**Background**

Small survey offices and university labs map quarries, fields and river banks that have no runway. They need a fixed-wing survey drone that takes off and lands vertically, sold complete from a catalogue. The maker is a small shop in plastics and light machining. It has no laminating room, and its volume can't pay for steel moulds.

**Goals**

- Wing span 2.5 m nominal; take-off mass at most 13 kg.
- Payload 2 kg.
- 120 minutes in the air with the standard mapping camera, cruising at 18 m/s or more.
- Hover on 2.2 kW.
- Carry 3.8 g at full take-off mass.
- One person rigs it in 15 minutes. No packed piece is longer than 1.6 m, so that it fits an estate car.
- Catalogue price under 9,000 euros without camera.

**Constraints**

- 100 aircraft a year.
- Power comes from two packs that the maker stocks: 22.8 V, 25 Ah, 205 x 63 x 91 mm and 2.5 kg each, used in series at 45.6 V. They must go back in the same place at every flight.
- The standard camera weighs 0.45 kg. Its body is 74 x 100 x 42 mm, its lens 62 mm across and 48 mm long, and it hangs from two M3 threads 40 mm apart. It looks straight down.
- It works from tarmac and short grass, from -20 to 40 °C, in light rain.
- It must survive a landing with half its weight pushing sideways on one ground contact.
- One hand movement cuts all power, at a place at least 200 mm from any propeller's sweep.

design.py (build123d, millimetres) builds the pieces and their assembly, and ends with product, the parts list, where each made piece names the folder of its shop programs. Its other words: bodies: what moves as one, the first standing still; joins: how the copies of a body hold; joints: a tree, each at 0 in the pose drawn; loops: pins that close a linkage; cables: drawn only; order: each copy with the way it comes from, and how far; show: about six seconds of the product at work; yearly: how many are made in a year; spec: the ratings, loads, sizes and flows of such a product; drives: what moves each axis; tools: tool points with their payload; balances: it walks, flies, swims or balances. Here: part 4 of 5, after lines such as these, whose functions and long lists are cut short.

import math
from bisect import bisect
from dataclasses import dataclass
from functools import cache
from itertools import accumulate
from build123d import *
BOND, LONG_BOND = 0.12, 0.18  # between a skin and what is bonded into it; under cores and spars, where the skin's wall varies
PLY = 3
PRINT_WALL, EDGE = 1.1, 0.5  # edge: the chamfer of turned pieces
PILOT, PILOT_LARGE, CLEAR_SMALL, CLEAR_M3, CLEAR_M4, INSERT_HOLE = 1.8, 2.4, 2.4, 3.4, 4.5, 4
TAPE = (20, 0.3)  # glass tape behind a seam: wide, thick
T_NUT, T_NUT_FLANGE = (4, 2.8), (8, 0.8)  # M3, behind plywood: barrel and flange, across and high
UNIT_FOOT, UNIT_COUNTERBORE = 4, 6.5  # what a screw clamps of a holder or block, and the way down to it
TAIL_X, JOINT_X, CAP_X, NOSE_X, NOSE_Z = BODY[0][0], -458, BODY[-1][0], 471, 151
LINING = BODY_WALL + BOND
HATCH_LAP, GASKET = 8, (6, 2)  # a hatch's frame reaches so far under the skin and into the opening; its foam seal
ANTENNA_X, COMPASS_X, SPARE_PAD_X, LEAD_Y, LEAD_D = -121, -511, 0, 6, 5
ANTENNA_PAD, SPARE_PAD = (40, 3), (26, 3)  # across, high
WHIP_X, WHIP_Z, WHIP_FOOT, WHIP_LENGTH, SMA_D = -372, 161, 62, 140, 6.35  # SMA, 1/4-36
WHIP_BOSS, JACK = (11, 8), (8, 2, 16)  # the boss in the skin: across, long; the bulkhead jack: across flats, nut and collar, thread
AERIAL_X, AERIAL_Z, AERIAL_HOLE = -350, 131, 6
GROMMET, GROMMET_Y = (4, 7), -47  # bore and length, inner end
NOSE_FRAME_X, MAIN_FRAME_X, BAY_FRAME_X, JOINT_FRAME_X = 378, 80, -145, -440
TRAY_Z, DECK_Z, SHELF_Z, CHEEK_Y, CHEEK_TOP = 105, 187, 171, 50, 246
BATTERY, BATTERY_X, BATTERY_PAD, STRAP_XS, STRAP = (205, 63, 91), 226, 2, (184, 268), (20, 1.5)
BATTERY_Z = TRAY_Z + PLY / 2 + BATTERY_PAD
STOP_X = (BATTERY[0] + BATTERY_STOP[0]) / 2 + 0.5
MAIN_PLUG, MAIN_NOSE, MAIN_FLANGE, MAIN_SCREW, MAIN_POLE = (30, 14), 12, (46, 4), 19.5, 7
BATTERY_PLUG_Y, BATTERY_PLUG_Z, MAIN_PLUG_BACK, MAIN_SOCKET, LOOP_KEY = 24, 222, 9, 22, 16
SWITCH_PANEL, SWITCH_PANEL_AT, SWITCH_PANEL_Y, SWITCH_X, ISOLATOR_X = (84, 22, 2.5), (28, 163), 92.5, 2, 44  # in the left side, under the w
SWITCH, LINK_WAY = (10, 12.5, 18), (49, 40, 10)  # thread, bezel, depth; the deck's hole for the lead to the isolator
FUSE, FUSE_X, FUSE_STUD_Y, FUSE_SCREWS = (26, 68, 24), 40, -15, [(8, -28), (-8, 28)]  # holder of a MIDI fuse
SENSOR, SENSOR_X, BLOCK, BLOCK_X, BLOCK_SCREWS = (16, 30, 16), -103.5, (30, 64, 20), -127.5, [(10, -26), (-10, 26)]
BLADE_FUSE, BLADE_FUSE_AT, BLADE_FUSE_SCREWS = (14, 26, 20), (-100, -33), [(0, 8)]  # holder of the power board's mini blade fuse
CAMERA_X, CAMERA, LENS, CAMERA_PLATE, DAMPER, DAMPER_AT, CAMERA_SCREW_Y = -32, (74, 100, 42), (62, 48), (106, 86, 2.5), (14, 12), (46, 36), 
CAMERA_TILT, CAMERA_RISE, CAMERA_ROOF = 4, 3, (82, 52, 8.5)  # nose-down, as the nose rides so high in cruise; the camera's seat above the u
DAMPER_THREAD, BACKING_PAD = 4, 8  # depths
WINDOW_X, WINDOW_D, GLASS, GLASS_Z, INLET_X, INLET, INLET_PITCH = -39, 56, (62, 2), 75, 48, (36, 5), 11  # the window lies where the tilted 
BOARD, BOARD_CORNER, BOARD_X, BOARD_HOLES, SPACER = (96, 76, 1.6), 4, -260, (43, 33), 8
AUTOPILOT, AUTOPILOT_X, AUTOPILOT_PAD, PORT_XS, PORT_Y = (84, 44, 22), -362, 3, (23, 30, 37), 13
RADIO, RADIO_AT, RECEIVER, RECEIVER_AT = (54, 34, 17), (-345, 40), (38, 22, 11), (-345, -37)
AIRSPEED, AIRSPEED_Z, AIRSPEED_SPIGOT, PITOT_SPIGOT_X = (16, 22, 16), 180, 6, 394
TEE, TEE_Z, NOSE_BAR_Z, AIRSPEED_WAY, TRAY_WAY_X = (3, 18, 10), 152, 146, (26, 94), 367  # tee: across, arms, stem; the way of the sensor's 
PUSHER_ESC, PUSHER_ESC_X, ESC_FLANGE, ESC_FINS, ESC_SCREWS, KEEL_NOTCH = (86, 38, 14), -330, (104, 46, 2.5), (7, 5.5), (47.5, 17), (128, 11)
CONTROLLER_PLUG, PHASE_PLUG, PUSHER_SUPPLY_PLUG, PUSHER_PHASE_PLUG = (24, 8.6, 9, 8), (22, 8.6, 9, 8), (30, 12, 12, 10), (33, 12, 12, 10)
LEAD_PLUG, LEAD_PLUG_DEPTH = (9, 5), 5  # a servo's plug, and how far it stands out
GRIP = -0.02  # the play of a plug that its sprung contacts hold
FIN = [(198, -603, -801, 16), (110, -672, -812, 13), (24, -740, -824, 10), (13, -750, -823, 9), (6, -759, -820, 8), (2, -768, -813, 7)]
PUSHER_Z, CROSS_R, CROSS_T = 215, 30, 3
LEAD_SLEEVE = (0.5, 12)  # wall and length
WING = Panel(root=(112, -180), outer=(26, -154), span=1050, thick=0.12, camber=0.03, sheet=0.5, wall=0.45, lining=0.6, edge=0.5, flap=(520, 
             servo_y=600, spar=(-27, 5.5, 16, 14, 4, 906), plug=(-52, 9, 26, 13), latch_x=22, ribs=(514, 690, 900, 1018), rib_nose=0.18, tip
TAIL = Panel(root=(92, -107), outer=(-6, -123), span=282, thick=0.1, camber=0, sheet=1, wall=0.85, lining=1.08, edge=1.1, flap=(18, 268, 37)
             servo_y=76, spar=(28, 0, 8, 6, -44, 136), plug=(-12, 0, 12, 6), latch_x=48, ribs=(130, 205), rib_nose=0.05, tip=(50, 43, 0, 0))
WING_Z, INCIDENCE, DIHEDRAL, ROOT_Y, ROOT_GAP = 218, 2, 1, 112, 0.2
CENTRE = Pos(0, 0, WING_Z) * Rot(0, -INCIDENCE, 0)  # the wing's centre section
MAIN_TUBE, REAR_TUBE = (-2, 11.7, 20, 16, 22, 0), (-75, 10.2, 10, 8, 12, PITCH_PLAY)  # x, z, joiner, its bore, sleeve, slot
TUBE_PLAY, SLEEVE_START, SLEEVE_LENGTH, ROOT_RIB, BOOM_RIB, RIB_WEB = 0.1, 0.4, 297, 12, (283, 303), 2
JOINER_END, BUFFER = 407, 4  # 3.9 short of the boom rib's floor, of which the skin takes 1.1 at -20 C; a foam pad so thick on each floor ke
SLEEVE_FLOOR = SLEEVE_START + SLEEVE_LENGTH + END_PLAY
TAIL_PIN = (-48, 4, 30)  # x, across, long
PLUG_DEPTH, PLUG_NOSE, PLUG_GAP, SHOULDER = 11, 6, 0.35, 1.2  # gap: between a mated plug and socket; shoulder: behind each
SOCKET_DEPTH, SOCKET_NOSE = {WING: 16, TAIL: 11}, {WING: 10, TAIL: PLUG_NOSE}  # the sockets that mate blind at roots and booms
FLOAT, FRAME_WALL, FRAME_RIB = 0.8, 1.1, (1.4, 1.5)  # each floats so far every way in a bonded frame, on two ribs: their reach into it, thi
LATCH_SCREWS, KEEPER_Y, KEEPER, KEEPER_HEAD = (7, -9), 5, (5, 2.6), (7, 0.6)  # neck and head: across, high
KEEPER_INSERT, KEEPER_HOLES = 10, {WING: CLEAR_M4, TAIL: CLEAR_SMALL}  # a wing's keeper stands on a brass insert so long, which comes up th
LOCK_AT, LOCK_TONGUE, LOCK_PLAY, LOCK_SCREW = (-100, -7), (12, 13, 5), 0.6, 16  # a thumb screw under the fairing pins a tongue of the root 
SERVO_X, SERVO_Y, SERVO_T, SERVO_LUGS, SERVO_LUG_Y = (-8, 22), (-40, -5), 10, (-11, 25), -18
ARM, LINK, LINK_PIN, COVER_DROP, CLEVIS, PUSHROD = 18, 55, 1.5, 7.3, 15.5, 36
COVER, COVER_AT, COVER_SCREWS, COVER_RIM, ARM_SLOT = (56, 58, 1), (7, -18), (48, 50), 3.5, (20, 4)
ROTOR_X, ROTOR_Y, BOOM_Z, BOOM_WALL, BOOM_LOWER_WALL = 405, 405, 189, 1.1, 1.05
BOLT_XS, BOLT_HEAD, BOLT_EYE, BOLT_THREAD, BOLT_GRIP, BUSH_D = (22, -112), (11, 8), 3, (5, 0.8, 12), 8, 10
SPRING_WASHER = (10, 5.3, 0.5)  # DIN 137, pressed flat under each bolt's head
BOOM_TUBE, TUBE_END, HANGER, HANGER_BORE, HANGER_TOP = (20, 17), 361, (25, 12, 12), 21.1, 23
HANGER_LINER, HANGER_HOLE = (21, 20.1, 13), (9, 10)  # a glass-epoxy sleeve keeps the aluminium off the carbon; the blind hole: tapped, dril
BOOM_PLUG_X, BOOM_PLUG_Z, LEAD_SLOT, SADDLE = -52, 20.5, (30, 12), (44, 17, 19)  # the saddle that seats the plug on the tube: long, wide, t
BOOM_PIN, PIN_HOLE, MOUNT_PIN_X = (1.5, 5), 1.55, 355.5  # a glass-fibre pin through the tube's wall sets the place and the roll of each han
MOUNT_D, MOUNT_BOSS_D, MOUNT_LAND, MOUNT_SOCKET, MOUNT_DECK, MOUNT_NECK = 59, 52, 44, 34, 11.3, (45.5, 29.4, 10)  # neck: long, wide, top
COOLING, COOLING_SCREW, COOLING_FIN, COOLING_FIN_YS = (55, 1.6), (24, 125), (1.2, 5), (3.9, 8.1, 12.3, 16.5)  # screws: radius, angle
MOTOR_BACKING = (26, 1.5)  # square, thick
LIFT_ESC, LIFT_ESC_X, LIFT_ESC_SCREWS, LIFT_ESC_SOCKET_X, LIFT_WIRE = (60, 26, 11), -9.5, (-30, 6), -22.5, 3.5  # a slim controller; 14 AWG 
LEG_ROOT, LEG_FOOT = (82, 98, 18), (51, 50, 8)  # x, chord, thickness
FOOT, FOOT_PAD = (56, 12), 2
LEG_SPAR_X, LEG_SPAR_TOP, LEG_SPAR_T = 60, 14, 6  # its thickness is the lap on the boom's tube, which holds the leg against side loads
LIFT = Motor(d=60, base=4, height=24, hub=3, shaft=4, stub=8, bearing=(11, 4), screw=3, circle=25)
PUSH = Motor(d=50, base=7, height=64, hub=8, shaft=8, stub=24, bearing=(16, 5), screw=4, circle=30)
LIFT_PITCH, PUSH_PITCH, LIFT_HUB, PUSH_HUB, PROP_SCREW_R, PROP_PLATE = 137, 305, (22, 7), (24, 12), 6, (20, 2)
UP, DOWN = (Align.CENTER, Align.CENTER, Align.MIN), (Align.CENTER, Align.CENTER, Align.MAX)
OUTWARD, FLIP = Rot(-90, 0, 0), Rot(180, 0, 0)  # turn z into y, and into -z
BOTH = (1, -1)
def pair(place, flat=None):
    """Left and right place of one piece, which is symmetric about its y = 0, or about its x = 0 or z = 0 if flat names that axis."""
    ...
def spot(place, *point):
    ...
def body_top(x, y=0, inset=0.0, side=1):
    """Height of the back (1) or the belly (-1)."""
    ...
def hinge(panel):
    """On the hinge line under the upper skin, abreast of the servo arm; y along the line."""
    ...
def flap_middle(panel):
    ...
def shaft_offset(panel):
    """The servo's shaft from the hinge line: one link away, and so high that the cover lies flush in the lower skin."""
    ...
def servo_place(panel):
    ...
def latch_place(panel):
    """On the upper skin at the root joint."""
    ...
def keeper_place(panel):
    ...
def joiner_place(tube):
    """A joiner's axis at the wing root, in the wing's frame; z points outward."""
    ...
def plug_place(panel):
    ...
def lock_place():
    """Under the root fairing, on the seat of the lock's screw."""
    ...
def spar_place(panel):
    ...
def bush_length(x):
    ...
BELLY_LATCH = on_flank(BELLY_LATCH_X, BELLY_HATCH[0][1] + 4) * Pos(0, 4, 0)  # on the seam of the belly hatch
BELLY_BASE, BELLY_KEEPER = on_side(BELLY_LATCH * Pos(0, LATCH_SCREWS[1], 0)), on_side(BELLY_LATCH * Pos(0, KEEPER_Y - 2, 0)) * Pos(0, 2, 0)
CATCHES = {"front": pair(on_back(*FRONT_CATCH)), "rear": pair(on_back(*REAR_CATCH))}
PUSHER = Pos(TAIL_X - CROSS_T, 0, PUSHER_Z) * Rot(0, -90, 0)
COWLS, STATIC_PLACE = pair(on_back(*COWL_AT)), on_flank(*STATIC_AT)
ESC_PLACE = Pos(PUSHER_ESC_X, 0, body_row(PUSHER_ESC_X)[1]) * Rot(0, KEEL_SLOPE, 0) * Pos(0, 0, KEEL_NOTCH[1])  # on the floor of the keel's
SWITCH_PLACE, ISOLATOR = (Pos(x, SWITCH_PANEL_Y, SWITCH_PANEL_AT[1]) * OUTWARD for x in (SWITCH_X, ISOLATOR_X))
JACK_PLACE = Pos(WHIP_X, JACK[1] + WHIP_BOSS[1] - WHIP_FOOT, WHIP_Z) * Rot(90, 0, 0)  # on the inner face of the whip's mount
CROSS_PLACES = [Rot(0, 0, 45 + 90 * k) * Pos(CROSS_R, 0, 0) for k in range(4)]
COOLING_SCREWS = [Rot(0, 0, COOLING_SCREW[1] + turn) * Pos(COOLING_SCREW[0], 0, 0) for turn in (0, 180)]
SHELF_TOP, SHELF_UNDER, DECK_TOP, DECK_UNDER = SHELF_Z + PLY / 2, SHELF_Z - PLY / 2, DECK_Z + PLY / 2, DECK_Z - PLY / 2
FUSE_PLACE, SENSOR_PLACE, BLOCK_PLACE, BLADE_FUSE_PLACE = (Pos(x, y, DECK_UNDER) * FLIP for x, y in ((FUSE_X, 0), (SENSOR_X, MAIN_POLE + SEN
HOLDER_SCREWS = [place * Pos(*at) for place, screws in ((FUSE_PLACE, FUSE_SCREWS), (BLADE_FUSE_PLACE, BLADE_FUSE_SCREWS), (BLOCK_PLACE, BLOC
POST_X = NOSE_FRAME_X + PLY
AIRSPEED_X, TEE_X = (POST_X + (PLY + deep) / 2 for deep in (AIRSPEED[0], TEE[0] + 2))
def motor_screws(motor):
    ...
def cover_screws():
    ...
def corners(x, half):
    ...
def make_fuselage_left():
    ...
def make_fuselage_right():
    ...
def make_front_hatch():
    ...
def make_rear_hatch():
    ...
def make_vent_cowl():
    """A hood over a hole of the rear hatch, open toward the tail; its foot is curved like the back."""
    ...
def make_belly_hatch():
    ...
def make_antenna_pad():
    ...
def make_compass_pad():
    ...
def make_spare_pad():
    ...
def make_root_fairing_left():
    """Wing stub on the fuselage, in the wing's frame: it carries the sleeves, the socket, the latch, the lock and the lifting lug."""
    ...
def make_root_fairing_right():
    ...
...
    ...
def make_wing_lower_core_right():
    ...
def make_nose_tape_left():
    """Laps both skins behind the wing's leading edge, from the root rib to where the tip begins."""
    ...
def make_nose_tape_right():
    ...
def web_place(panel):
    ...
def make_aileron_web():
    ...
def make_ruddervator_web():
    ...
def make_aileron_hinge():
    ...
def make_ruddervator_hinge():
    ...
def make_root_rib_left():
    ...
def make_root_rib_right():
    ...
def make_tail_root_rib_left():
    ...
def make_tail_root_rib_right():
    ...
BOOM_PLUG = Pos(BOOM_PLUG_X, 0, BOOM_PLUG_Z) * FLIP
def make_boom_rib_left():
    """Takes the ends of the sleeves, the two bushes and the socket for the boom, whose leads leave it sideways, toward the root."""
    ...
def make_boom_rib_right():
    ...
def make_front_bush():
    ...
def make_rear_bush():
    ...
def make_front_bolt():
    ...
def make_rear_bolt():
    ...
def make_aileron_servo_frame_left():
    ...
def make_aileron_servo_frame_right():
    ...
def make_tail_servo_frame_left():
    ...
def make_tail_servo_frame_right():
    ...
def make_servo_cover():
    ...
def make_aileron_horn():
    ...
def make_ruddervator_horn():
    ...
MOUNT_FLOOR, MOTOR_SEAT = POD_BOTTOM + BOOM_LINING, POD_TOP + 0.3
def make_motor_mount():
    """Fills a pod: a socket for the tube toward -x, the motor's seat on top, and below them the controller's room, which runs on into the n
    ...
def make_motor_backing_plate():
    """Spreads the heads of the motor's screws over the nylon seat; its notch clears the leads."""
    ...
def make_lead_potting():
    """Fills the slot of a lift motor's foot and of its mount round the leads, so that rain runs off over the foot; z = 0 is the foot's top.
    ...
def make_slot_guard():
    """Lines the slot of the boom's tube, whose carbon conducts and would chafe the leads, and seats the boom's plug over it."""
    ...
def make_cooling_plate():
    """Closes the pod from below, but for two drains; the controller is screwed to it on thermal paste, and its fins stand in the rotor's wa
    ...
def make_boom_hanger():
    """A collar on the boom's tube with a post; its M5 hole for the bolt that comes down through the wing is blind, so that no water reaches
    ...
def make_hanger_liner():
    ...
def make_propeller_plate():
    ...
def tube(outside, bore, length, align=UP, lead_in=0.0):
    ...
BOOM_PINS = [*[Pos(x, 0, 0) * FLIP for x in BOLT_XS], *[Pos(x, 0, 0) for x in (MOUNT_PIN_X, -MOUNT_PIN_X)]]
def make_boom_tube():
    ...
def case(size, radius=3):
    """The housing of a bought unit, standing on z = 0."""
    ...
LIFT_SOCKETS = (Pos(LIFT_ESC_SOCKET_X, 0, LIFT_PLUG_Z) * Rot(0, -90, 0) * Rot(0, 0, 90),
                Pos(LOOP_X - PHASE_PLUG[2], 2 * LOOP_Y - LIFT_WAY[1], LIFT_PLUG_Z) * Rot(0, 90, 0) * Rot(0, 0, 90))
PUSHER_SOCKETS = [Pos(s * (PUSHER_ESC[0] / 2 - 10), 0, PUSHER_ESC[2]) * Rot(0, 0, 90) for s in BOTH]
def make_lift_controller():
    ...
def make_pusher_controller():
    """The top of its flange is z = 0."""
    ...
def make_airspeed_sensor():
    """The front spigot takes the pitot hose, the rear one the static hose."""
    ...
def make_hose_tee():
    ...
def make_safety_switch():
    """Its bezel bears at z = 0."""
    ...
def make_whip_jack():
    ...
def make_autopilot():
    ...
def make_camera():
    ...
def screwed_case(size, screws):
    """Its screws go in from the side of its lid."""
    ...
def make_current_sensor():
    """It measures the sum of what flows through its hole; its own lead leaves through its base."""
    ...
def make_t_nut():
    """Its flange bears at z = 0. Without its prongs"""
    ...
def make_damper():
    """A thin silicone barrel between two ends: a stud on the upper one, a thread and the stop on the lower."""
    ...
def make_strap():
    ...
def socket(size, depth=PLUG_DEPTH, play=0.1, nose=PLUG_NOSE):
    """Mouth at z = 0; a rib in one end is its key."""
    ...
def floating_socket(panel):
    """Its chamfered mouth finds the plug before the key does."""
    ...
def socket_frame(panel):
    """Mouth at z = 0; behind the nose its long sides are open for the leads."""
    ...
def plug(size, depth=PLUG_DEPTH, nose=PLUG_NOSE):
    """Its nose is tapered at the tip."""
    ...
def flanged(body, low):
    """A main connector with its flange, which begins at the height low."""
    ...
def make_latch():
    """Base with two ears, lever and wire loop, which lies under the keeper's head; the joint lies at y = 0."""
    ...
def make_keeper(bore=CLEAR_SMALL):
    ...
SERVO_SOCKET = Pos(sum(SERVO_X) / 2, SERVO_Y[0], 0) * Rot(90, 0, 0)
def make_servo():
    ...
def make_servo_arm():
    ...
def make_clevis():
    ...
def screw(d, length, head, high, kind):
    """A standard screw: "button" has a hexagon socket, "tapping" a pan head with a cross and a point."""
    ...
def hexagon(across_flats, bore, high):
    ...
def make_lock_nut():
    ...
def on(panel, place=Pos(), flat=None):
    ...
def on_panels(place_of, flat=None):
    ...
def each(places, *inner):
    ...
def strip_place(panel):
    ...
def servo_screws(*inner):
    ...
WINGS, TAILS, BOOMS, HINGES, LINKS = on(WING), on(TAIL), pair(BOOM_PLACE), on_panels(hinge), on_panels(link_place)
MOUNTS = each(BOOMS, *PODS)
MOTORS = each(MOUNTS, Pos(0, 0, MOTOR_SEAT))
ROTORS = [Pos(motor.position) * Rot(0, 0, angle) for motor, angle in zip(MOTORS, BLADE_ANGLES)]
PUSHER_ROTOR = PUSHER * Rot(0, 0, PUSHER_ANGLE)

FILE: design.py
LATCHES = on_panels(latch_place, "x") + pair(BELLY_LATCH, "x")
KEEPERS, LATCH_EARS = on_panels(keeper_place) + pair(BELLY_KEEPER), [Pos(s * LATCH_SCREWS[0], LATCH_SCREWS[1], 1) for s in BOTH]
BOLT_SEATS, HANGERS = [Pos(x, 0, HANGER_TOP + bush_length(x)) for x in BOLT_XS], each(BOOMS, *[Plane.YZ.offset(x).location for x in BOLT_XS])
POWER_PLUGS, LOCKS = on(WING, plug_place(WING)) + each(BOOMS, BOOM_PLUG), on(WING, lock_place() * FLIP)
BOARD_Z, CAMERA_Z, AUTOPILOT_Z = SHELF_TOP + SPACER, DECK_UNDER - DAMPER[1] - CAMERA_PLATE[2], SHELF_TOP + AUTOPILOT_PAD
CAMERA_SEAT = Pos(0, 0, CAMERA_RISE) * Rot(0, CAMERA_TILT, 0)  # in the camera plate's own frame
CAMERA_PLACE = Pos(CAMERA_X, 0, CAMERA_Z) * CAMERA_SEAT
ANTENNA_Z, COMPASS_Z = (body_top(x) + ANTENNA_PAD[1] for x in (ANTENNA_X, COMPASS_X))
BATTERY_PLUGS = [Pos(MAIN_FRAME_X + PLY / 2 + MAIN_FLANGE[1], s * BATTERY_PLUG_Y, BATTERY_PLUG_Z) * Plane.YZ.location * FLIP * Rot(0, 0, 90 - 90 * s) for s in BOTH]
ISOLATOR_MOUTH, MAIN_EARS = ISOLATOR * Pos(0, 0, MAIN_FLANGE[1]), [Pos(s * MAIN_SCREW, 0, 0) for s in BOTH]
STATIC_PORTS = pair(STATIC_PLACE * Pos(0, 0, -LINING - 0.1))
CONTROLLERS, SERVO_SOCKETS = each(MOUNTS, Pos(0, 0, MOUNT_FLOOR)), each(on_panels(servo_place, "z"), SERVO_SOCKET)
SUPPLY_PLUGS, PHASE_PLUGS = (each(CONTROLLERS, lift) + [ESC_PLACE * push] for lift, push in zip(LIFT_SOCKETS, PUSHER_SOCKETS))
RIB_TURN = Rot(90, 0, 0)

if __name__ == "__main__":
    leg_spar, upper_shell, boom_tube, mount, hanger = make_leg_spar(), make_boom_upper_shell(), make_boom_tube(), make_motor_mount(), make_boom_hanger()
    aileron, ruddervator, cheek, pad, cover = make_aileron(), make_ruddervator(), make_cheek(), make_backing_pad(), make_servo_cover()
    aileron_root_rib, servo_rib, outer_rib, tip_rib = (rib(WING, y) for y in WING.ribs)
    tail_inner_rib, tail_outer_rib = (rib(TAIL, y) for y in TAIL.ribs)

    aileron_web, ruddervator_web, aileron_hinge, ruddervator_hinge = make_aileron_web(), make_ruddervator_web(), make_aileron_hinge(), make_ruddervator_hinge()
    aileron_horn, ruddervator_horn, foot_pad, cooling_plate, propeller_plate = make_aileron_horn(), make_ruddervator_horn(), make_foot_pad(), make_cooling_plate(), make_propeller_plate()
    backing_plate, slot_guard, spring_washer = make_motor_backing_plate(), make_slot_guard(), tube(*SPRING_WASHER)
    front_bush, rear_bush, front_bolt, rear_bolt = make_front_bush(), make_rear_bush(), make_front_bolt(), make_rear_bolt()
    lift_base, lift_stator, lift_bell, lift_bearing, push_bearing = motor_base(LIFT), motor_stator(LIFT), motor_bell(LIFT), motor_bearing(LIFT), motor_bearing(PUSH)
    ccw, cw, lift_esc, servo, arm, clevis, latch, strap = make_propeller_ccw(), make_propeller_cw(), make_lift_controller(), make_servo(), make_servo_arm(), make_clevis(), make_latch(), make_strap()
    main_sleeve, rear_sleeve = (tube(t[4], t[2] + TUBE_PLAY, SLEEVE_LENGTH, lead_in=0.3) for t in (MAIN_TUBE, REAR_TUBE))
    main_buffer, rear_buffer = (tube(t[2], 0, BUFFER, DOWN) for t in (MAIN_TUBE, REAR_TUBE))
    wing_spar, tail_spar = (tube(*panel.spar[2:4], panel.spar[5] - panel.spar[4], lead_in=EDGE) for panel in (WING, TAIL))
    wing_socket, wing_plug, tail_socket, tail_plug = floating_socket(WING), plug(WING.plug[2:], nose=SOCKET_NOSE[WING]), floating_socket(TAIL), plug(TAIL.plug[2:])
    wing_frame, tail_frame, t_nut, liner, potting = socket_frame(WING), socket_frame(TAIL), make_t_nut(), make_hanger_liner(), make_lead_potting()
    wing_keeper, keeper_insert, lock_screw = make_keeper(3.2), tube(INSERT_HOLE, 3, KEEPER_INSERT, DOWN), screw(3, LOCK_SCREW, 8, 3, "knurled")
    battery, battery_socket, battery_plug = case(BATTERY, 6), socket(MAIN_PLUG, MAIN_SOCKET, GRIP, MAIN_NOSE), flanged(plug(MAIN_PLUG, MAIN_PLUG_BACK, MAIN_NOSE), 0)
    controller_plug, phase_plug, pusher_supply_plug, pusher_phase_plug = (plug(size, *size[2:]) for size in (CONTROLLER_PLUG, PHASE_PLUG, PUSHER_SUPPLY_PLUG, PUSHER_PHASE_PLUG))
    lead_plug = plug(LEAD_PLUG, LEAD_PLUG_DEPTH)
    lower_shell_left, lower_shell_right, aileron_core, ruddervator_core = make_boom_lower_shell_left(), make_boom_lower_shell_right(), make_aileron_core(), make_ruddervator_core()
    battery_stop, cowl, static_port = make_battery_stop(), make_vent_cowl(), make_static_port()
    keeper, damper, spacer, insert = make_keeper(), make_damper(), hexagon(5.5, 3, SPACER), tube(4, 3, 4, DOWN)
    pushrod, m2_nut, clevis_pin, tail_pin = tube(2, 0, PUSHROD, DOWN), hexagon(4, 2, 1.6), tube(LINK_PIN, 0, 5), tube(TAIL_PIN[1], 0, TAIL_PIN[2], lead_in=0.4)
    tapping, tapping_long = (screw(2.2, length, 4.2, 1.83, "tapping") for length in (6.5, 9.5))
    tapping_large, boom_pin = screw(2.9, 9.5, 5.5, 2.41, "tapping"), tube(BOOM_PIN[0], 0, BOOM_PIN[1], lead_in=0.15)
    m3x5, m3x6, m3x8, m3x10, m3x12, m3x14 = (screw(3, length, 5.7, 1.65, "button") for length in (5, 6, 8, 10, 12, 14))
    m4x8, knurled = screw(4, 8, 7.6, 2.2, "button"), screw(3, 6, 8, 3, "knurled")
    assembly = Compound(children=[
        Pos(0, 0, DECK_Z) * make_centre_deck(),  # Centre deck-1
        *[Pos(0, s * CHEEK_Y, 0) * RIB_TURN * cheek for s in BOTH],  # Cheek
        Plane.YZ.offset(MAIN_FRAME_X).location * make_main_frame(),  # Main frame-1
        Plane.YZ.offset(BAY_FRAME_X).location * make_bay_frame(),  # Bay frame-1
        Plane.YZ.offset(NOSE_FRAME_X).location * make_nose_frame(),  # Nose frame-1
        Plane.YZ.offset(POST_X).location * make_sensor_post(),  # Sensor post-1
        Plane.YZ.offset(JOINT_FRAME_X).location * make_joint_frame(),  # Joint frame-1
        Pos(0, 0, TRAY_Z) * make_battery_tray(),  # Battery tray-1
        Pos(0, 0, SHELF_Z) * make_avionics_shelf(),  # Avionics shelf-1
        CENTRE * Pos(MAIN_TUBE[0], 1 - ROOT_Y, MAIN_TUBE[1]) * OUTWARD * tube(MAIN_TUBE[4], MAIN_TUBE[2] + TUBE_PLAY, 2 * ROOT_Y - 2),  # Main centre sleeve-1
        CENTRE * Pos(REAR_TUBE[0], 1 - ROOT_Y, REAR_TUBE[1]) * OUTWARD * tube(REAR_TUBE[4], REAR_TUBE[2] + TUBE_PLAY, 2 * ROOT_Y - 2),  # Rear centre sleeve-1
        CENTRE * Pos(MAIN_TUBE[0], -JOINER_END, MAIN_TUBE[1]) * OUTWARD * tube(*MAIN_TUBE[2:4], 2 * JOINER_END, lead_in=2 * EDGE),  # Main joiner-1
        CENTRE * Pos(REAR_TUBE[0], -JOINER_END, REAR_TUBE[1]) * OUTWARD * tube(*REAR_TUBE[2:4], 2 * JOINER_END, lead_in=EDGE),  # Rear joiner-1
        Pos() * make_fuselage_left(),  # Fuselage left-1
        Pos() * make_fuselage_right(),  # Fuselage right-1
        Pos() * make_tail_cone_left(),  # Tail cone left-1
        Pos() * make_tail_cone_right(),  # Tail cone right-1
        Pos() * make_joint_ring(),  # Joint ring-1
        Pos() * make_spine_tape(),  # Spine tape-1
        Pos() * make_keel_tape(),  # Keel tape-1
        Pos() * make_controller_seat(),  # Controller seat-1
        Pos() * make_switch_panel(),  # Switch panel-1
        Pos() * make_tail_frame(),  # Tail frame-1
        Pos() * make_firewall(),  # Firewall-1
        TAILS[0] * make_tail_stub_left(),  # Tail stub left-1
        TAILS[1] * make_tail_stub_right(),  # Tail stub right-1
        Pos(sum(FIN[-1][1:3]) / 2, 0, FOOT_PAD / 2) * make_fin_pad(),  # Fin pad-1
        Pos() * make_front_hatch(),  # Front hatch-1
        Pos() * make_rear_hatch(),  # Rear hatch-1
        Pos() * make_belly_hatch(),  # Belly hatch-1
        *[place * cowl for place in COWLS],  # Vent cowl
        Pos() * make_front_hatch_frame(),  # Front hatch frame-1
        Pos() * make_rear_hatch_frame(),  # Rear hatch frame-1
        Pos() * hatch_seal("front"),  # Front hatch seal-1
        Pos() * hatch_seal("rear"),  # Rear hatch seal-1
        Pos() * make_front_hatch_tongue(),  # Front hatch tongue-1
        Pos() * make_rear_hatch_tongue(),  # Rear hatch tongue-1
        *[place * Pos(0, 0, -LINING - 0.1) * insert for place in CATCHES["front"] + CATCHES["rear"]],  # Hatch insert
        *[place * knurled for place in CATCHES["front"] + CATCHES["rear"]],  # Hatch screw
        *[place * pad for place in pair(BELLY_BASE * Pos(0, 0, -LINING - 0.05)) + pair(BELLY_KEEPER * Pos(0, 0, -LINING - 0.25))],  # Backing pad
        Pos() * make_window_ring(),  # Window ring-1
        Pos(WINDOW_X, 0, GLASS_Z) * tube(GLASS[0], 0, GLASS[1]),  # Window glass-1
        Pos(NOSE_X + BOND, 0, NOSE_Z) * Rot(0, 90, 0) * make_pitot_socket(),  # Pitot socket-1
        *[place * static_port for place in STATIC_PORTS],  # Static port
        Pos(TEE_X, 0, TEE_Z) * Rot(0, 90, 0) * make_hose_tee(),  # Hose tee-1
        Pos() * make_antenna_pad(),  # Antenna pad-1
        Pos() * make_compass_pad(),  # Compass pad-1
        Pos() * make_spare_pad(),  # Spare pad-1
        Pos(ANTENNA_X, 0, ANTENNA_Z) * make_satellite_antenna(),  # Satellite antenna-1
        Pos(COMPASS_X, 0, COMPASS_Z) * make_compass(),  # Compass-1
        Pos(WHIP_X, -WHIP_FOOT, WHIP_Z) * RIB_TURN * make_whip(),  # Whip-1
        Pos() * make_whip_mount(),  # Whip mount-1
        JACK_PLACE * make_whip_jack(),  # Whip jack-1
        JACK_PLACE * Pos(0, 0, WHIP_BOSS[1]) * hexagon(JACK[0], SMA_D, JACK[1]),  # Jack nut-1
        Pos(AERIAL_X, GROMMET_Y, AERIAL_Z) * RIB_TURN * tube(AERIAL_HOLE - 0.1, *GROMMET),  # Aerial grommet-1
        Pos(BOARD_X, 0, BOARD_Z) * make_power_board(),  # Power board-1
        *[Pos(x, y, SHELF_TOP) * spacer for x, y in corners(BOARD_X, BOARD_HOLES)],  # Board spacer
        *[Pos(x, y, SHELF_UNDER) * FLIP * m3x6 for x, y in corners(BOARD_X, BOARD_HOLES)],  # Spacer screw
        *[Pos(x, y, BOARD_Z + BOARD[2]) * m3x5 for x, y in corners(BOARD_X, BOARD_HOLES)],  # Board screw
        Pos(AUTOPILOT_X, 0, SHELF_TOP + AUTOPILOT_PAD / 2) * make_autopilot_pad(),  # Autopilot pad-1
        Pos(AUTOPILOT_X, 0, AUTOPILOT_Z) * make_autopilot(),  # Autopilot-1
        SWITCH_PLACE * make_safety_switch(),  # Safety switch-1
        SWITCH_PLACE * Pos(0, 0, -SWITCH_PANEL[2]) * FLIP * hexagon(16, SWITCH[0], 5),  # Switch nut-1
        ISOLATOR_MOUTH * flanged(battery_socket, -MAIN_FLANGE[1]),  # Isolator socket-1
        *[ISOLATOR_MOUTH * ear * tapping_large for ear in MAIN_EARS],  # Isolator screw
        ISOLATOR_MOUTH * plug(MAIN_PLUG, LOOP_KEY, MAIN_NOSE),  # Isolator key-1
        Pos(*RECEIVER_AT, SHELF_TOP) * case(RECEIVER, 2),  # Receiver-1
        Pos(*RADIO_AT, SHELF_TOP) * case(RADIO),  # Data radio-1
        ESC_PLACE * make_pusher_controller(),  # Pusher controller-1
        *[ESC_PLACE * Pos(x, y, -ESC_FLANGE[2]) * FLIP * tapping_large for x, y in corners(0, ESC_SCREWS)],  # Pusher controller screw
        *[Pos(x, y, DECK_TOP) * t_nut for x, y in deck_nuts()],  # Deck nut
        SENSOR_PLACE * make_current_sensor(),  # Current sensor-1
        BLOCK_PLACE * screwed_case(BLOCK, BLOCK_SCREWS),  # Distribution block-1
        *[place * Pos(0, 0, UNIT_FOOT) * m3x8 for place in HOLDER_SCREWS[3:]],  # Block screw
        FUSE_PLACE * screwed_case(FUSE, FUSE_SCREWS),  # Main fuse-1
        BLADE_FUSE_PLACE * screwed_case(BLADE_FUSE, BLADE_FUSE_SCREWS),  # Avionics fuse-1
        *[place * Pos(0, 0, UNIT_FOOT) * m3x8 for place in HOLDER_SCREWS[:3]],  # Fuse holder screw
        Pos(AIRSPEED_X, 0, AIRSPEED_Z) * make_airspeed_sensor(),  # Airspeed sensor-1
        Pos(BATTERY_X, 0, BATTERY_Z - BATTERY_PAD / 2) * make_battery_pad(),  # Battery pad-1
        *[Pos(BATTERY_X, 0, TRAY_Z + PLY / 2) * Rot(0, 0, turn) * Pos(STOP_X, 0, 0) * battery_stop for turn in (0, 180)],  # Battery stop
        *[Pos(BATTERY_X, s * (BATTERY[1] / 2 + 0.1), BATTERY_Z) * battery for s in BOTH],  # Battery
        *[Pos(x, 0, 0) * strap for x in STRAP_XS],  # Battery strap
        *[place * battery_socket for place in BATTERY_PLUGS],  # Battery socket
        *[place * battery_plug for place in BATTERY_PLUGS],  # Battery plug
        *[place * FLIP * m3x8 for place in each(BATTERY_PLUGS, *MAIN_EARS)],  # Battery plug screw
        *[place * Pos(0, 0, MAIN_FLANGE[1] + PLY) * t_nut for place in each(BATTERY_PLUGS, *MAIN_EARS)],  # Frame nut
        *[Pos(x, y, DECK_UNDER - DAMPER[1]) * damper for x, y in corners(CAMERA_X, DAMPER_AT)],  # Damper
        *[Pos(x, y, CAMERA_Z) * FLIP * m3x6 for x, y in corners(CAMERA_X, DAMPER_AT)],  # Camera plate screw
        Pos(CAMERA_X, 0, CAMERA_Z) * make_camera_plate(),  # Camera plate-1
        CAMERA_PLACE * make_camera(),  # Camera-1
        *[CAMERA_PLACE * Pos(0, s * CAMERA_SCREW_Y, UNIT_FOOT) * m3x8 for s in BOTH],  # Camera screw

        WINGS[0] * make_root_fairing_left(),  # Root fairing left-1
        WINGS[1] * make_root_fairing_right(),  # Root fairing right-1
        WINGS[0] * make_wing_upper_skin_left(),  # Wing upper skin left-1
        WINGS[1] * make_wing_upper_skin_right(),  # Wing upper skin right-1
        WINGS[0] * make_wing_lower_skin_left(),  # Wing lower skin left-1
        WINGS[1] * make_wing_lower_skin_right(),  # Wing lower skin right-1
        WINGS[0] * make_wing_upper_core_left(),  # Wing upper core left-1
        WINGS[1] * make_wing_upper_core_right(),  # Wing upper core right-1
        WINGS[0] * make_wing_lower_core_left(),  # Wing lower core left-1
        WINGS[1] * make_wing_lower_core_right(),  # Wing lower core right-1
        WINGS[0] * make_root_rib_left(),  # Root rib left-1
        WINGS[1] * make_root_rib_right(),  # Root rib right-1
        WINGS[0] * make_boom_rib_left(),  # Boom rib left-1
        WINGS[1] * make_boom_rib_right(),  # Boom rib right-1
        *[place * aileron_root_rib for place in on(WING, Pos(0, WING.ribs[0], 0) * RIB_TURN, "z")],  # Aileron root rib
        *[place * servo_rib for place in on(WING, Pos(0, WING.ribs[1], 0) * RIB_TURN, "z")],  # Servo rib
        *[place * outer_rib for place in on(WING, Pos(0, WING.ribs[2], 0) * RIB_TURN, "z")],  # Outer rib
        *[place * tip_rib for place in on(WING, Pos(0, WING.ribs[3], 0) * RIB_TURN, "z")],  # Tip rib
        *[place * aileron_web for place in on(WING, web_place(WING), "z")],  # Aileron web
        WINGS[0] * make_nose_tape_left(),  # Nose tape left-1
        WINGS[1] * make_nose_tape_right(),  # Nose tape right-1
        *[place * wing_spar for place in on(WING, spar_place(WING) * Pos(0, 0, WING.spar[4]))],  # Wing spar
        *[place * main_sleeve for place in on(WING, joiner_place(MAIN_TUBE) * Pos(0, 0, SLEEVE_START))],  # Main sleeve
        *[place * rear_sleeve for place in on(WING, joiner_place(REAR_TUBE) * Pos(0, 0, SLEEVE_START))],  # Rear sleeve
        *[place * main_buffer for place in on(WING, joiner_place(MAIN_TUBE) * Pos(0, 0, SLEEVE_FLOOR))],  # Main joiner pad
        *[place * rear_buffer for place in on(WING, joiner_place(REAR_TUBE) * Pos(0, 0, SLEEVE_FLOOR))],  # Rear joiner pad
        *[place * front_bush for place in each(BOOMS, BOLT_SEATS[0] * FLIP)],  # Front bush
        *[place * rear_bush for place in each(BOOMS, BOLT_SEATS[1] * FLIP)],  # Rear bush
        *[place * front_bolt for place in each(BOOMS, BOLT_SEATS[0] * Pos(0, 0, SPRING_WASHER[2]))],  # Front bolt
        *[place * rear_bolt for place in each(BOOMS, BOLT_SEATS[1] * Pos(0, 0, SPRING_WASHER[2]))],  # Rear bolt
        *[place * spring_washer for place in each(BOOMS, *BOLT_SEATS)],  # Spring washer
        *[place * Pos(0, 0, -PLUG_GAP) * wing_frame for place in POWER_PLUGS],  # Power socket frame
        *[place * Pos(0, 0, -PLUG_GAP) * wing_socket for place in POWER_PLUGS],  # Power socket
        *[place * wing_plug for place in POWER_PLUGS],  # Power plug
        *[place * insert for place in LOCKS],  # Lock insert
        *[place * lock_screw for place in LOCKS],  # Lock screw

        TAILS[0] * make_tail_upper_skin_left(),  # Tail upper skin left-1
        TAILS[1] * make_tail_upper_skin_right(),  # Tail upper skin right-1
        TAILS[0] * make_tail_lower_skin_left(),  # Tail lower skin left-1
        TAILS[1] * make_tail_lower_skin_right(),  # Tail lower skin right-1
        TAILS[0] * make_tail_root_rib_left(),  # Tail root rib left-1
        TAILS[1] * make_tail_root_rib_right(),  # Tail root rib right-1
        *[place * tail_inner_rib for place in on(TAIL, Pos(0, TAIL.ribs[0], 0) * RIB_TURN, "z")],  # Tail inner rib
        *[place * tail_outer_rib for place in on(TAIL, Pos(0, TAIL.ribs[1], 0) * RIB_TURN, "z")],  # Tail outer rib
        *[place * ruddervator_web for place in on(TAIL, web_place(TAIL), "z")],  # Ruddervator web
        *[place * tail_spar for place in on(TAIL, spar_place(TAIL) * Pos(0, 0, TAIL.spar[4]))],  # Tail spar
        *[place * tail_pin for place in on(TAIL, Pos(TAIL_PIN[0], ROOT_RIB - TAIL_PIN[2], 0) * OUTWARD)],  # Tail pin
        *[place * Pos(0, 0, -PLUG_GAP) * tail_frame for place in on(TAIL, plug_place(TAIL))],  # Servo socket frame
        *[place * Pos(0, 0, -PLUG_GAP) * tail_socket for place in on(TAIL, plug_place(TAIL))],  # Servo socket
        *[place * tail_plug for place in on(TAIL, plug_place(TAIL))],  # Servo plug
        *[place * latch for place in LATCHES],  # Latch
        *[place * tapping for place in each(LATCHES[:4], *LATCH_EARS)],  # Latch screw
        *[place * tapping_long for place in each(LATCHES[4:], *LATCH_EARS)],  # Belly latch screw
        *[place * keeper_insert for place in KEEPERS[:2]],  # Keeper insert
        *[place * wing_keeper for place in KEEPERS[:2]],  # Wing keeper
        *[place * m3x12 for place in each(KEEPERS[:2], Pos(0, 0, KEEPER[1] + KEEPER_HEAD[1]))],  # Wing keeper screw
        *[place * keeper for place in KEEPERS[2:]],  # Keeper
        *[place * tapping_long for place in each(KEEPERS[2:], Pos(0, 0, KEEPER[1] + KEEPER_HEAD[1]))],  # Keeper screw

        *[place * aileron for place in on(WING, flap_middle(WING))],  # Aileron
        *[place * ruddervator for place in on(TAIL, flap_middle(TAIL))],  # Ruddervator
        *[place * aileron_core for place in on(WING, flap_middle(WING))],  # Aileron core
        *[place * ruddervator_core for place in on(TAIL, flap_middle(TAIL))],  # Ruddervator core
        *[place * aileron_hinge for place in on(WING, strip_place(WING))],  # Aileron hinge
        *[place * ruddervator_hinge for place in on(TAIL, strip_place(TAIL))],  # Ruddervator hinge
        *[place * aileron_horn for place in HINGES[:2]],  # Aileron horn
        *[place * ruddervator_horn for place in HINGES[2:]],  # Ruddervator horn
        on(WING, servo_place(WING))[0] * make_aileron_servo_frame_left(),  # Aileron servo frame left-1
        on(WING, servo_place(WING))[1] * make_aileron_servo_frame_right(),  # Aileron servo frame right-1
        on(TAIL, servo_place(TAIL))[0] * make_tail_servo_frame_left(),  # Tail servo frame left-1
        on(TAIL, servo_place(TAIL))[1] * make_tail_servo_frame_right(),  # Tail servo frame right-1
        *[place * servo for place in on_panels(servo_place, "z")],  # Servo
        *[place * lead_plug for place in SERVO_SOCKETS],  # Lead plug
        *[place * arm for place in on_panels(lambda panel: hinge(panel) * Pos(shaft_offset(panel)), "x")],  # Servo arm
        *[place * tapping for place in servo_screws(*[Pos(x, SERVO_LUG_Y, -1) * FLIP for x in SERVO_LUGS])],  # Servo screw
        *[place * cover for place in on_panels(lambda panel: servo_place(panel) * Pos(0, 0, COVER[2] / 2 - COVER_DROP), "z")],  # Servo cover
        *[place * tapping for place in servo_screws(*[at * Pos(0, 0, -COVER_DROP) * FLIP for at in cover_screws()])],  # Cover screw
        *[place * pushrod for place in each(LINKS, Pos((LINK + PUSHROD) / 2, 0, 0) * Rot(0, 90, 0))],  # Pushrod
        *[place * clevis for place in each(LINKS, Pos(), Pos(LINK, 0, 0) * Rot(0, 0, 180))],  # Clevis
        *[place * m2_nut for place in each(LINKS, Pos(CLEVIS, 0, 0) * Rot(0, 90, 0), Pos(LINK - CLEVIS, 0, 0) * Rot(0, -90, 0))],  # Clevis nut
        *[place * clevis_pin for place in each(LINKS, Pos(0, -2.5, 0) * OUTWARD, Pos(LINK, -2.5, 0) * OUTWARD)],  # Clevis pin

        *[place * boom_tube for place in BOOMS],  # Boom tube
        *[place * slot_guard for place in each(BOOMS, Pos(BOOM_PLUG_X, 0, 0))],  # Slot guard
        *[place * Pos(0, 0, BOOM_TUBE[1] / 2) * boom_pin for place in each(BOOMS, *BOOM_PINS)],  # Boom pin
        *[place * upper_shell for place in BOOMS],  # Boom upper shell
        *[place * lower_shell_left for place in BOOMS],  # Boom lower shell left
        *[place * lower_shell_right for place in BOOMS],  # Boom lower shell right
        *[place * liner for place in HANGERS],  # Hanger liner
        *[place * hanger for place in HANGERS],  # Boom hanger
        *[place * leg_spar for place in each(BOOMS, Plane.YZ.offset(LEG_SPAR_X).location)],  # Leg spar
        *[place * foot_pad for place in each(BOOMS, Pos(LEG_FOOT[0], 0, FOOT_PAD / 2 - BOOM_Z))],  # Foot pad
        *[place * mount for place in MOUNTS],  # Motor mount
        *[place * cooling_plate for place in CONTROLLERS],  # Cooling plate
        *[place * tapping for place in each(CONTROLLERS, *[at * Pos(0, 0, -COOLING[1]) * FLIP for at in COOLING_SCREWS])],  # Cooling plate screw
        *[place * lift_esc for place in CONTROLLERS],  # Lift controller
        *[place * m3x6 for place in each(CONTROLLERS, *[Pos(x, 0, -COOLING[1]) * FLIP for x in LIFT_ESC_SCREWS])],  # Lift controller screw
        *[place * controller_plug for place in SUPPLY_PLUGS[:4]],  # Controller plug
        *[place * phase_plug for place in PHASE_PLUGS[:4]],  # Phase plug
        *[place * Pos(0, 0, LIFT.base) * potting for place in MOTORS],  # Lead potting
        *[place * lift_base for place in MOTORS],  # Lift motor base
        *[place * lift_stator for place in MOTORS],  # Lift motor stator
        *[place * lift_bearing for place in each(MOTORS, *[Pos(0, 0, z) for z in bearing_heights(LIFT)])],  # Lift motor bearing
        *[place * lift_bell for place in ROTORS],  # Lift motor bell

        *[place * backing_plate for place in each(MOUNTS, Pos(0, 0, MOUNT_DECK - MOTOR_BACKING[1] / 2))],  # Motor backing plate
        *[place * m3x10 for place in each(MOUNTS, *[at * Pos(0, 0, MOUNT_DECK - MOTOR_BACKING[1]) * FLIP for at in motor_screws(LIFT)])],  # Lift motor screw
        *[ROTORS[k] * Pos(0, 0, LIFT.height) * cw for k in (0, 3)],  # Propeller CW
        *[ROTORS[k] * Pos(0, 0, LIFT.height) * ccw for k in (1, 2)],  # Propeller CCW
        *[place * propeller_plate for place in each(ROTORS, Pos(0, 0, LIFT.height + LIFT_HUB[1] + PROP_PLATE[1] / 2))],  # Propeller plate
        *[place * m3x14 for place in each(ROTORS, *[Pos(0, s * PROP_SCREW_R, LIFT.height + LIFT_HUB[1] + PROP_PLATE[1]) for s in BOTH])],  # Propeller screw

        *[PUSHER * place * Pos(0, 0, -CROSS_T) * insert for place in CROSS_PLACES],  # Firewall insert
        SUPPLY_PLUGS[4] * pusher_supply_plug,  # Pusher supply plug-1
        PHASE_PLUGS[4] * pusher_phase_plug,  # Pusher phase plug-1
        PUSHER * Pos(0, 0, -CROSS_T / 2) * make_cross_mount(),  # Cross mount-1
        PUSHER * Pos(0, 0, PUSH.base - LEAD_SLEEVE[1]) * make_lead_sleeve(),  # Lead sleeve-1
        *[PUSHER * place * m3x8 for place in CROSS_PLACES],  # Cross mount screw
        *[PUSHER * place * Pos(0, 0, -CROSS_T) * FLIP * m4x8 for place in motor_screws(PUSH)],  # Pusher motor screw
        PUSHER * motor_base(PUSH),  # Pusher motor base-1
        PUSHER * motor_stator(PUSH),  # Pusher motor stator-1
        *[PUSHER * Pos(0, 0, z) * push_bearing for z in bearing_heights(PUSH)],  # Pusher motor bearing
        PUSHER_ROTOR * motor_bell(PUSH),  # Pusher motor bell-1
        PUSHER_ROTOR * Pos(0, 0, PUSH.height) * make_pusher_propeller(),  # Pusher propeller-1
        PUSHER_ROTOR * Pos(0, 0, PUSH.height + PUSH_HUB[1]) * tube(16, 8.4, 1.6),  # Pusher washer-1
        PUSHER_ROTOR * Pos(0, 0, PUSH.height + PUSH_HUB[1] + 1.6) * make_lock_nut(),  # Pusher nut-1
    ])


# ================================================================ the product: pieces
WHITE, BLACK = "white paint", "black plastic"
SIDES, SURFACES, ROTOR_NAMES = ("left", "right"), ("left aileron", "right aileron", "left ruddervator", "right ruddervator"), ("front left", "rear left", "front right", "rear right")
LIFT_MOTOR = "brushless outrunner motor 5212, 260 rpm/V, 45.6 V 1400 W"
PUSH_MOTOR = "brushless outrunner motor 4130, 230 rpm/V, 45.6 V 2500 W, M8 propeller shaft"
WING_SERVO = "wing servo 30 x 10 x 35, 7.4 V, 1 N m, steel gears 300:1, potentiometer"
MAIN_CONTACTS, WHIP_JACK = "2 contacts of 8 mm, 150 A, 300 A peak", "SMA bulkhead jack with its nut"
POWER_CONTACTS = "2 power contacts of 5 mm, 60 A, 120 A peak, and 5 signal contacts"
POWER_SOCKET, SERVO_LEAD_SOCKET = (f"keyed blind-mate socket, floating {FLOAT} every way in its frame, {contacts}" for contacts in (POWER_CONTACTS, "3 contacts of 3 A"))


def made(material, finish, *names, **more):
    return {name: {"folder": name.lower().replace(" ", "_"), "material": material, "finish": finish, **more} for name in names}


def handed(*names):
    return [f"{name} {side}" for name in names for side in SIDES]


def bought(name, grams, finish=BLACK, **more):
    return {"bought": name, "grams": grams, "finish": finish, **more}


def carbon_tube(outside, bore, length, note=""):
    return bought(f"carbon fibre tube {outside} x {bore} x {length:g}{note}", round(1.55e-3 * math.pi / 4 * (outside ** 2 - bore ** 2) * length), material="carbon fibre")


def glass_tape(start, end):
    length = math.ceil((end - start) / 10) * 10
    return bought(f"woven glass tape {TAPE[0]} x {TAPE[1]}, {length} long", round(1e-3 * TAPE[0] * TAPE[1] * length, 1), "white fabric", material="fabric")


def thread(d, pitch, start, end, male=False):
    return {"male": male, "d": d, "pitch": pitch, "from": list(start), "to": list(end)}


def base_threads(motor, pitch):
    return [thread(motor.screw, pitch, spot(at, 0, 0, 0), spot(at, 0, 0, motor.base + 1.5)) for at in motor_screws(motor)]


PIECES = {
    **made("ABS", WHITE, *handed("Fuselage", "Tail cone", "Wing upper skin", "Wing lower skin", "Tail upper skin", "Tail lower skin", "Boom lower shell"), "Front hatch", "Rear hatch", "Belly hatch",
           "Boom upper shell", "Aileron", "Ruddervator", "Servo cover"),
    **made("ABS", "white plastic", "Aileron web", "Ruddervator web"),
    **made("foam", "white foam", *handed("Wing upper core", "Wing lower core"), "Aileron core", "Ruddervator core"),  # rigid PVC foam
    **made("PA12", WHITE, "Firewall", *handed("Root fairing", "Tail stub"), "Antenna pad", "Compass pad", "Spare pad", "Vent cowl", "Controller seat", "Switch panel"),
    **made("PA12", "white plastic", *handed("Root rib", "Boom rib", "Tail root rib", "Aileron servo frame", "Tail servo frame"), "Motor mount", "Front hatch frame", "Rear hatch frame",
           "Front hatch tongue", "Rear hatch tongue", "Slot guard", "Backing pad", "Window ring", "Joint ring", "Tail frame", "Whip mount", "Battery stop"),
    **made("PA12", BLACK, "Aileron horn", "Ruddervator horn", "Camera plate"),
    **made("plywood", "plywood", "Centre deck", "Cheek", "Main frame", "Bay frame", "Nose frame", "Sensor post", "Joint frame", "Battery tray", "Avionics shelf", "Leg spar",
           "Aileron root rib", "Servo rib", "Outer rib", "Tip rib", "Tail inner rib", "Tail outer rib"),
    **made("fabric", "white fabric", "Aileron hinge", "Ruddervator hinge"),
    **made("rubber EPDM", "light grey rubber", "Foot pad", "Fin pad"),
    **made("foam", "black foam", "Battery pad", "Autopilot pad"),
    **made("aluminium 6061-T6", "aluminium", "Motor backing plate", "Propeller plate", "Front bush", "Rear bush"),
    **made("aluminium 6063-T6", "aluminium", "Cooling plate"),
    **made("aluminium 6061-T6", "black anodised aluminium", "Cross mount"),
    **made("aluminium 6061-T6", "black anodised aluminium", "Boom hanger", threads=[thread(*BOLT_THREAD[:2], (0, HANGER_TOP, 0), (0, HANGER_TOP - HANGER_HOLE[0], 0))]),
    **{name: entry for x, label in zip(BOLT_XS, ("Front bolt", "Rear bolt")) for name, entry in made(
        "stainless steel 303", "stainless steel", label, threads=[thread(*BOLT_THREAD[:2], (0, 0, BOLT_THREAD[2] - bush_length(x) - BOLT_GRIP), (0, 0, -bush_length(x) - BOLT_GRIP), True)]).items()},
    **made("brass C360", "brass", "Pitot socket", "Static port"),
    **made("FR4", "green", "Power board"),
    "Spine tape": glass_tape(*SPINE_TAPE),
    "Keel tape": glass_tape(*KEEL_TAPE),
    **{name: glass_tape(CORE_YS[0], WING.span) for name in handed("Nose tape")},
    "Main joiner": carbon_tube(*MAIN_TUBE[2:4], 2 * JOINER_END),
    "Rear joiner": carbon_tube(*REAR_TUBE[2:4], 2 * JOINER_END),
    "Main centre sleeve": carbon_tube(MAIN_TUBE[4], MAIN_TUBE[2] + TUBE_PLAY, 2 * ROOT_Y - 2),
    "Rear centre sleeve": carbon_tube(REAR_TUBE[4], REAR_TUBE[2] + TUBE_PLAY, 2 * ROOT_Y - 2),
    "Main sleeve": carbon_tube(MAIN_TUBE[4], MAIN_TUBE[2] + TUBE_PLAY, SLEEVE_LENGTH),
    "Rear sleeve": carbon_tube(REAR_TUBE[4], REAR_TUBE[2] + TUBE_PLAY, SLEEVE_LENGTH),
    "Wing spar": carbon_tube(*WING.spar[2:4], WING.spar[5] - WING.spar[4]),
    "Tail spar": carbon_tube(*TAIL.spar[2:4], TAIL.spar[5] - TAIL.spar[4]),
    "Boom tube": carbon_tube(*BOOM_TUBE, 2 * TUBE_END, ", slotted and drilled to order"),  # stock tube; its seller cuts slot and pin holes in one set-up, as he chamfers all the tubes
    "Lift motor base": bought(LIFT_MOTOR, 34, "black anodised aluminium", threads=base_threads(LIFT, 0.5)),
    "Lift motor stator": bought(LIFT_MOTOR, 102, "copper"),
    "Lift motor bearing": bought(LIFT_MOTOR, 2, "steel"),
    "Lift motor bell": bought(LIFT_MOTOR, 75, "black anodised aluminium",
                              threads=[thread(3, 0.5, *[spot(Rot(0, 0, 90 * k), PROP_SCREW_R, 0, LIFT.height - depth) for depth in (0, 5.8)]) for k in range(4)]),
    "Pusher motor base": bought(PUSH_MOTOR, 50, "black anodised aluminium", threads=base_threads(PUSH, 0.7)),
    "Pusher motor stator": bought(PUSH_MOTOR, 205, "copper"),
    "Pusher motor bearing": bought(PUSH_MOTOR, 4, "steel"),
    "Pusher motor bell": bought(PUSH_MOTOR, 145, "black anodised aluminium", threads=[thread(8, 1.25, (0, 0, PUSH.height + 10), (0, 0, PUSH.height + PUSH.stub), True)]),
    "Propeller CW": bought("carbon propeller 16 x 5.4 inch, clockwise", 28, "#2b2826 plastic", material="carbon fibre"),
    "Propeller CCW": bought("carbon propeller 16 x 5.4 inch, counter-clockwise", 28, "#2b2826 plastic", material="carbon fibre"),
    "Pusher propeller": bought("carbon pusher propeller 15 x 12 inch", 42, "#2b2826 plastic", material="carbon fibre"),
    "Lift controller": bought("slim potted brushless speed controller 60 A, 12 cells, with capacitors, sockets and an aluminium base", 46,
                              threads=[thread(3, 0.5, (x, 0, 0), (x, 0, 5)) for x in LIFT_ESC_SCREWS]),
    "Pusher controller": bought("brushless speed controller 115 A, 12 cells, with sockets and a finned flange", 125, "aluminium"),
    "Controller plug": bought("keyed plug, 2 snap-in power contacts of 3.5 mm, 30 A, 60 A peak, and 2 signal contacts", 5),
    "Phase plug": bought("keyed plug, 3 snap-in power contacts of 3.5 mm, 30 A, 60 A peak", 5),
    "Pusher supply plug": bought("keyed plug, 2 snap-in power contacts of 4.5 mm, 45 A, 90 A peak, and 2 signal contacts", 10),
    "Pusher phase plug": bought("keyed plug, 3 snap-in power contacts of 4.5 mm, 45 A, 90 A peak", 12),
    "Lead potting": bought("neutral-cure silicone potting compound", 0.2, "black rubber", material="rubber"),
    "Hanger liner": bought("glass-epoxy tube {} x {} x {}, drilled to order".format(*HANGER_LINER), 0.8, "green plastic", material="FR4"),
    "Boom pin": bought("glass fibre rod {} x {}".format(*BOOM_PIN), 0.02, "white plastic", material="FR4"),
    "Lead plug": bought("keyed miniature plug, 3 contacts of 3 A", 0.4),
    "Servo": bought(WING_SERVO, 26, "red anodised aluminium"),
    "Servo arm": bought(WING_SERVO, 2),
    "Clevis": bought("steel clevis M2", 1.2, "steel", material="steel", threads=[thread(2, 0.4, (CLEVIS, 0, 0), (CLEVIS - 7.5, 0, 0))]),
    "Battery": bought("lithium polymer battery, 6 cells, 22.8 V 25 Ah, with protection and thermistor", 2500, "#24467a plastic"),
    "Battery strap": bought("hook and loop strap 20 x 600 with a buckle", 10, "black fabric", material="fabric"),
    "Battery socket": bought(f"shrouded socket, {MAIN_CONTACTS}", 18, "yellow plastic"),
    "Battery plug": bought(f"flanged plug, {MAIN_CONTACTS}", 18, "yellow plastic"),
    "Isolator socket": bought(f"flanged anti-spark socket, {MAIN_CONTACTS}", 22),
    "Isolator key": bought(f"loop key: a bridged plug, {MAIN_CONTACTS}", 20, "red plastic"),
    "Main fuse": bought("MIDI fuse 200 A 58 V in a holder with a lid", 42),
    "Avionics fuse": bought("mini blade fuse 7.5 A 58 V in a holder with a lid", 8),
    "Distribution block": bought("distribution block, 2 poles of 300 A, M5 studs under a lid", 60),
    **{name: bought("T-nut M3", 0.4, "zinc steel", material="steel", threads=[thread(3, 0.5, (0, 0, -T_NUT[1]), (0, 0, T_NUT_FLANGE[1]))]) for name in ("Deck nut", "Frame nut")},
    "Power socket": bought(POWER_SOCKET, 12),
    "Power socket frame": bought(POWER_SOCKET, 2),
    "Power plug": bought(f"keyed plug, {POWER_CONTACTS}", 12),
    "Servo socket": bought(SERVO_LEAD_SOCKET, 1),
    "Servo socket frame": bought(SERVO_LEAD_SOCKET, 0.6),
    "Servo plug": bought("keyed plug, 3 contacts of 3 A", 1),
    "Autopilot": bought("autopilot with inertial sensors, barometer, buzzer and two supply inputs, 5 V 3 W", 73, "#d9731a plastic"),
    "Current sensor": bought("through-hole hall current sensor 300 A, 5 V", 25),
    "Airspeed sensor": bought("differential pressure sensor 7 kPa, 5 V, two spigots", 6),
    "Hose tee": bought("hose tee 3 mm", 0.3, "white plastic"),
    "Safety switch": bought("sealed lit push button M10, 5 V", 6, "red plastic", threads=[thread(SWITCH[0], 0.75, (0, 0, 0), (0, 0, -10), True)]),
    "Receiver": bought("radio control receiver 2.4 GHz, 5 V, two wire aerials", 14),
    "Data radio": bought("data radio 900 MHz 1 W, 5 V", 45, "aluminium"),
    "Whip jack": bought(WHIP_JACK, 4, "brass", threads=[thread(SMA_D, 0.706, (0, 0, 0), (0, 0, JACK[2]), True)]),
    "Jack nut": bought(WHIP_JACK, 0.4, "brass", threads=[thread(SMA_D, 0.706, (0, 0, 0), (0, 0, JACK[1]))]),
    "Whip": bought("whip antenna 900 MHz, SMA", 16, threads=[thread(SMA_D, 0.706, (0, 0, 0), (0, 0, 7))]),
    "Lead sleeve": bought("silicone sleeve 14 x 0.5, 12 long", 0.3, "black rubber", material="rubber"),
    "Aerial grommet": bought("silicone sleeve 6 x 4 x 7", 0.1, "white rubber", material="rubber"),
    **{f"{end} hatch seal": bought(f"self-adhesive closed-cell foam tape {GASKET[0]} x {GASKET[1]}", 1.5, "grey foam", material="foam") for end in ("Front", "Rear")},
    **{f"{name} joiner pad": bought(f"self-adhesive soft foam pad {t[2]} x {BUFFER}", 0.1, "grey foam", material="foam") for name, t in (("Main", MAIN_TUBE), ("Rear", REAR_TUBE))},
    "Satellite antenna": bought("survey satellite receiver with its antenna, 48 mm, 5 V", 32, "white plastic"),
    "Compass": bought("satellite receiver with compass, 5 V", 30),
    "Camera": bought("mapping camera 61 Mpixel with 35 mm lens, 12 V 6 W", 450, threads=[thread(3, 0.5, (0, s * CAMERA_SCREW_Y, 0), (0, s * CAMERA_SCREW_Y, -6)) for s in BOTH]),
    "Window glass": bought("optical window 62 x 2", 15, "clear", material="glass"),
    "Damper": bought("hollow silicone camera mount 14 x 12, 2 N/mm, captive, with stops at 3 mm both ways, M3 stud and M3 thread", 2, "black rubber",
                     threads=[thread(3, 0.5, (0, 0, 0), (0, 0, DAMPER_THREAD + 1)), thread(3, 0.5, (0, 0, DAMPER[1]), (0, 0, DAMPER[1] + DAMPER_THREAD), True)]),
    "Board spacer": bought("aluminium spacer M3 x 8", 0.4, "aluminium", material="aluminium 6061-T6", threads=[thread(3, 0.5, (0, 0, SPACER), (0, 0, 0))]),
    "Latch": bought("miniature draw latch, spring clip", 2.5, "blackened steel", material="stainless steel 304"),
    "Keeper": bought("keeper button 7 mm for a draw latch", 0.4, "stainless steel", material="stainless steel 304"),
    "Wing keeper": bought("keeper button 7 mm for a draw latch, M3", 0.4, "stainless steel", material="stainless steel 304"),
    **{name: bought(f"knurled thumb screw M3 x {length} with a locking patch", grams, "blackened steel", material="stainless steel 304", threads=[thread(3, 0.5, (0, 0, 0), (0, 0, -length), True)])
       for name, length, grams in (("Hatch screw", 6, 1.4), ("Lock screw", LOCK_SCREW, 1.9))},
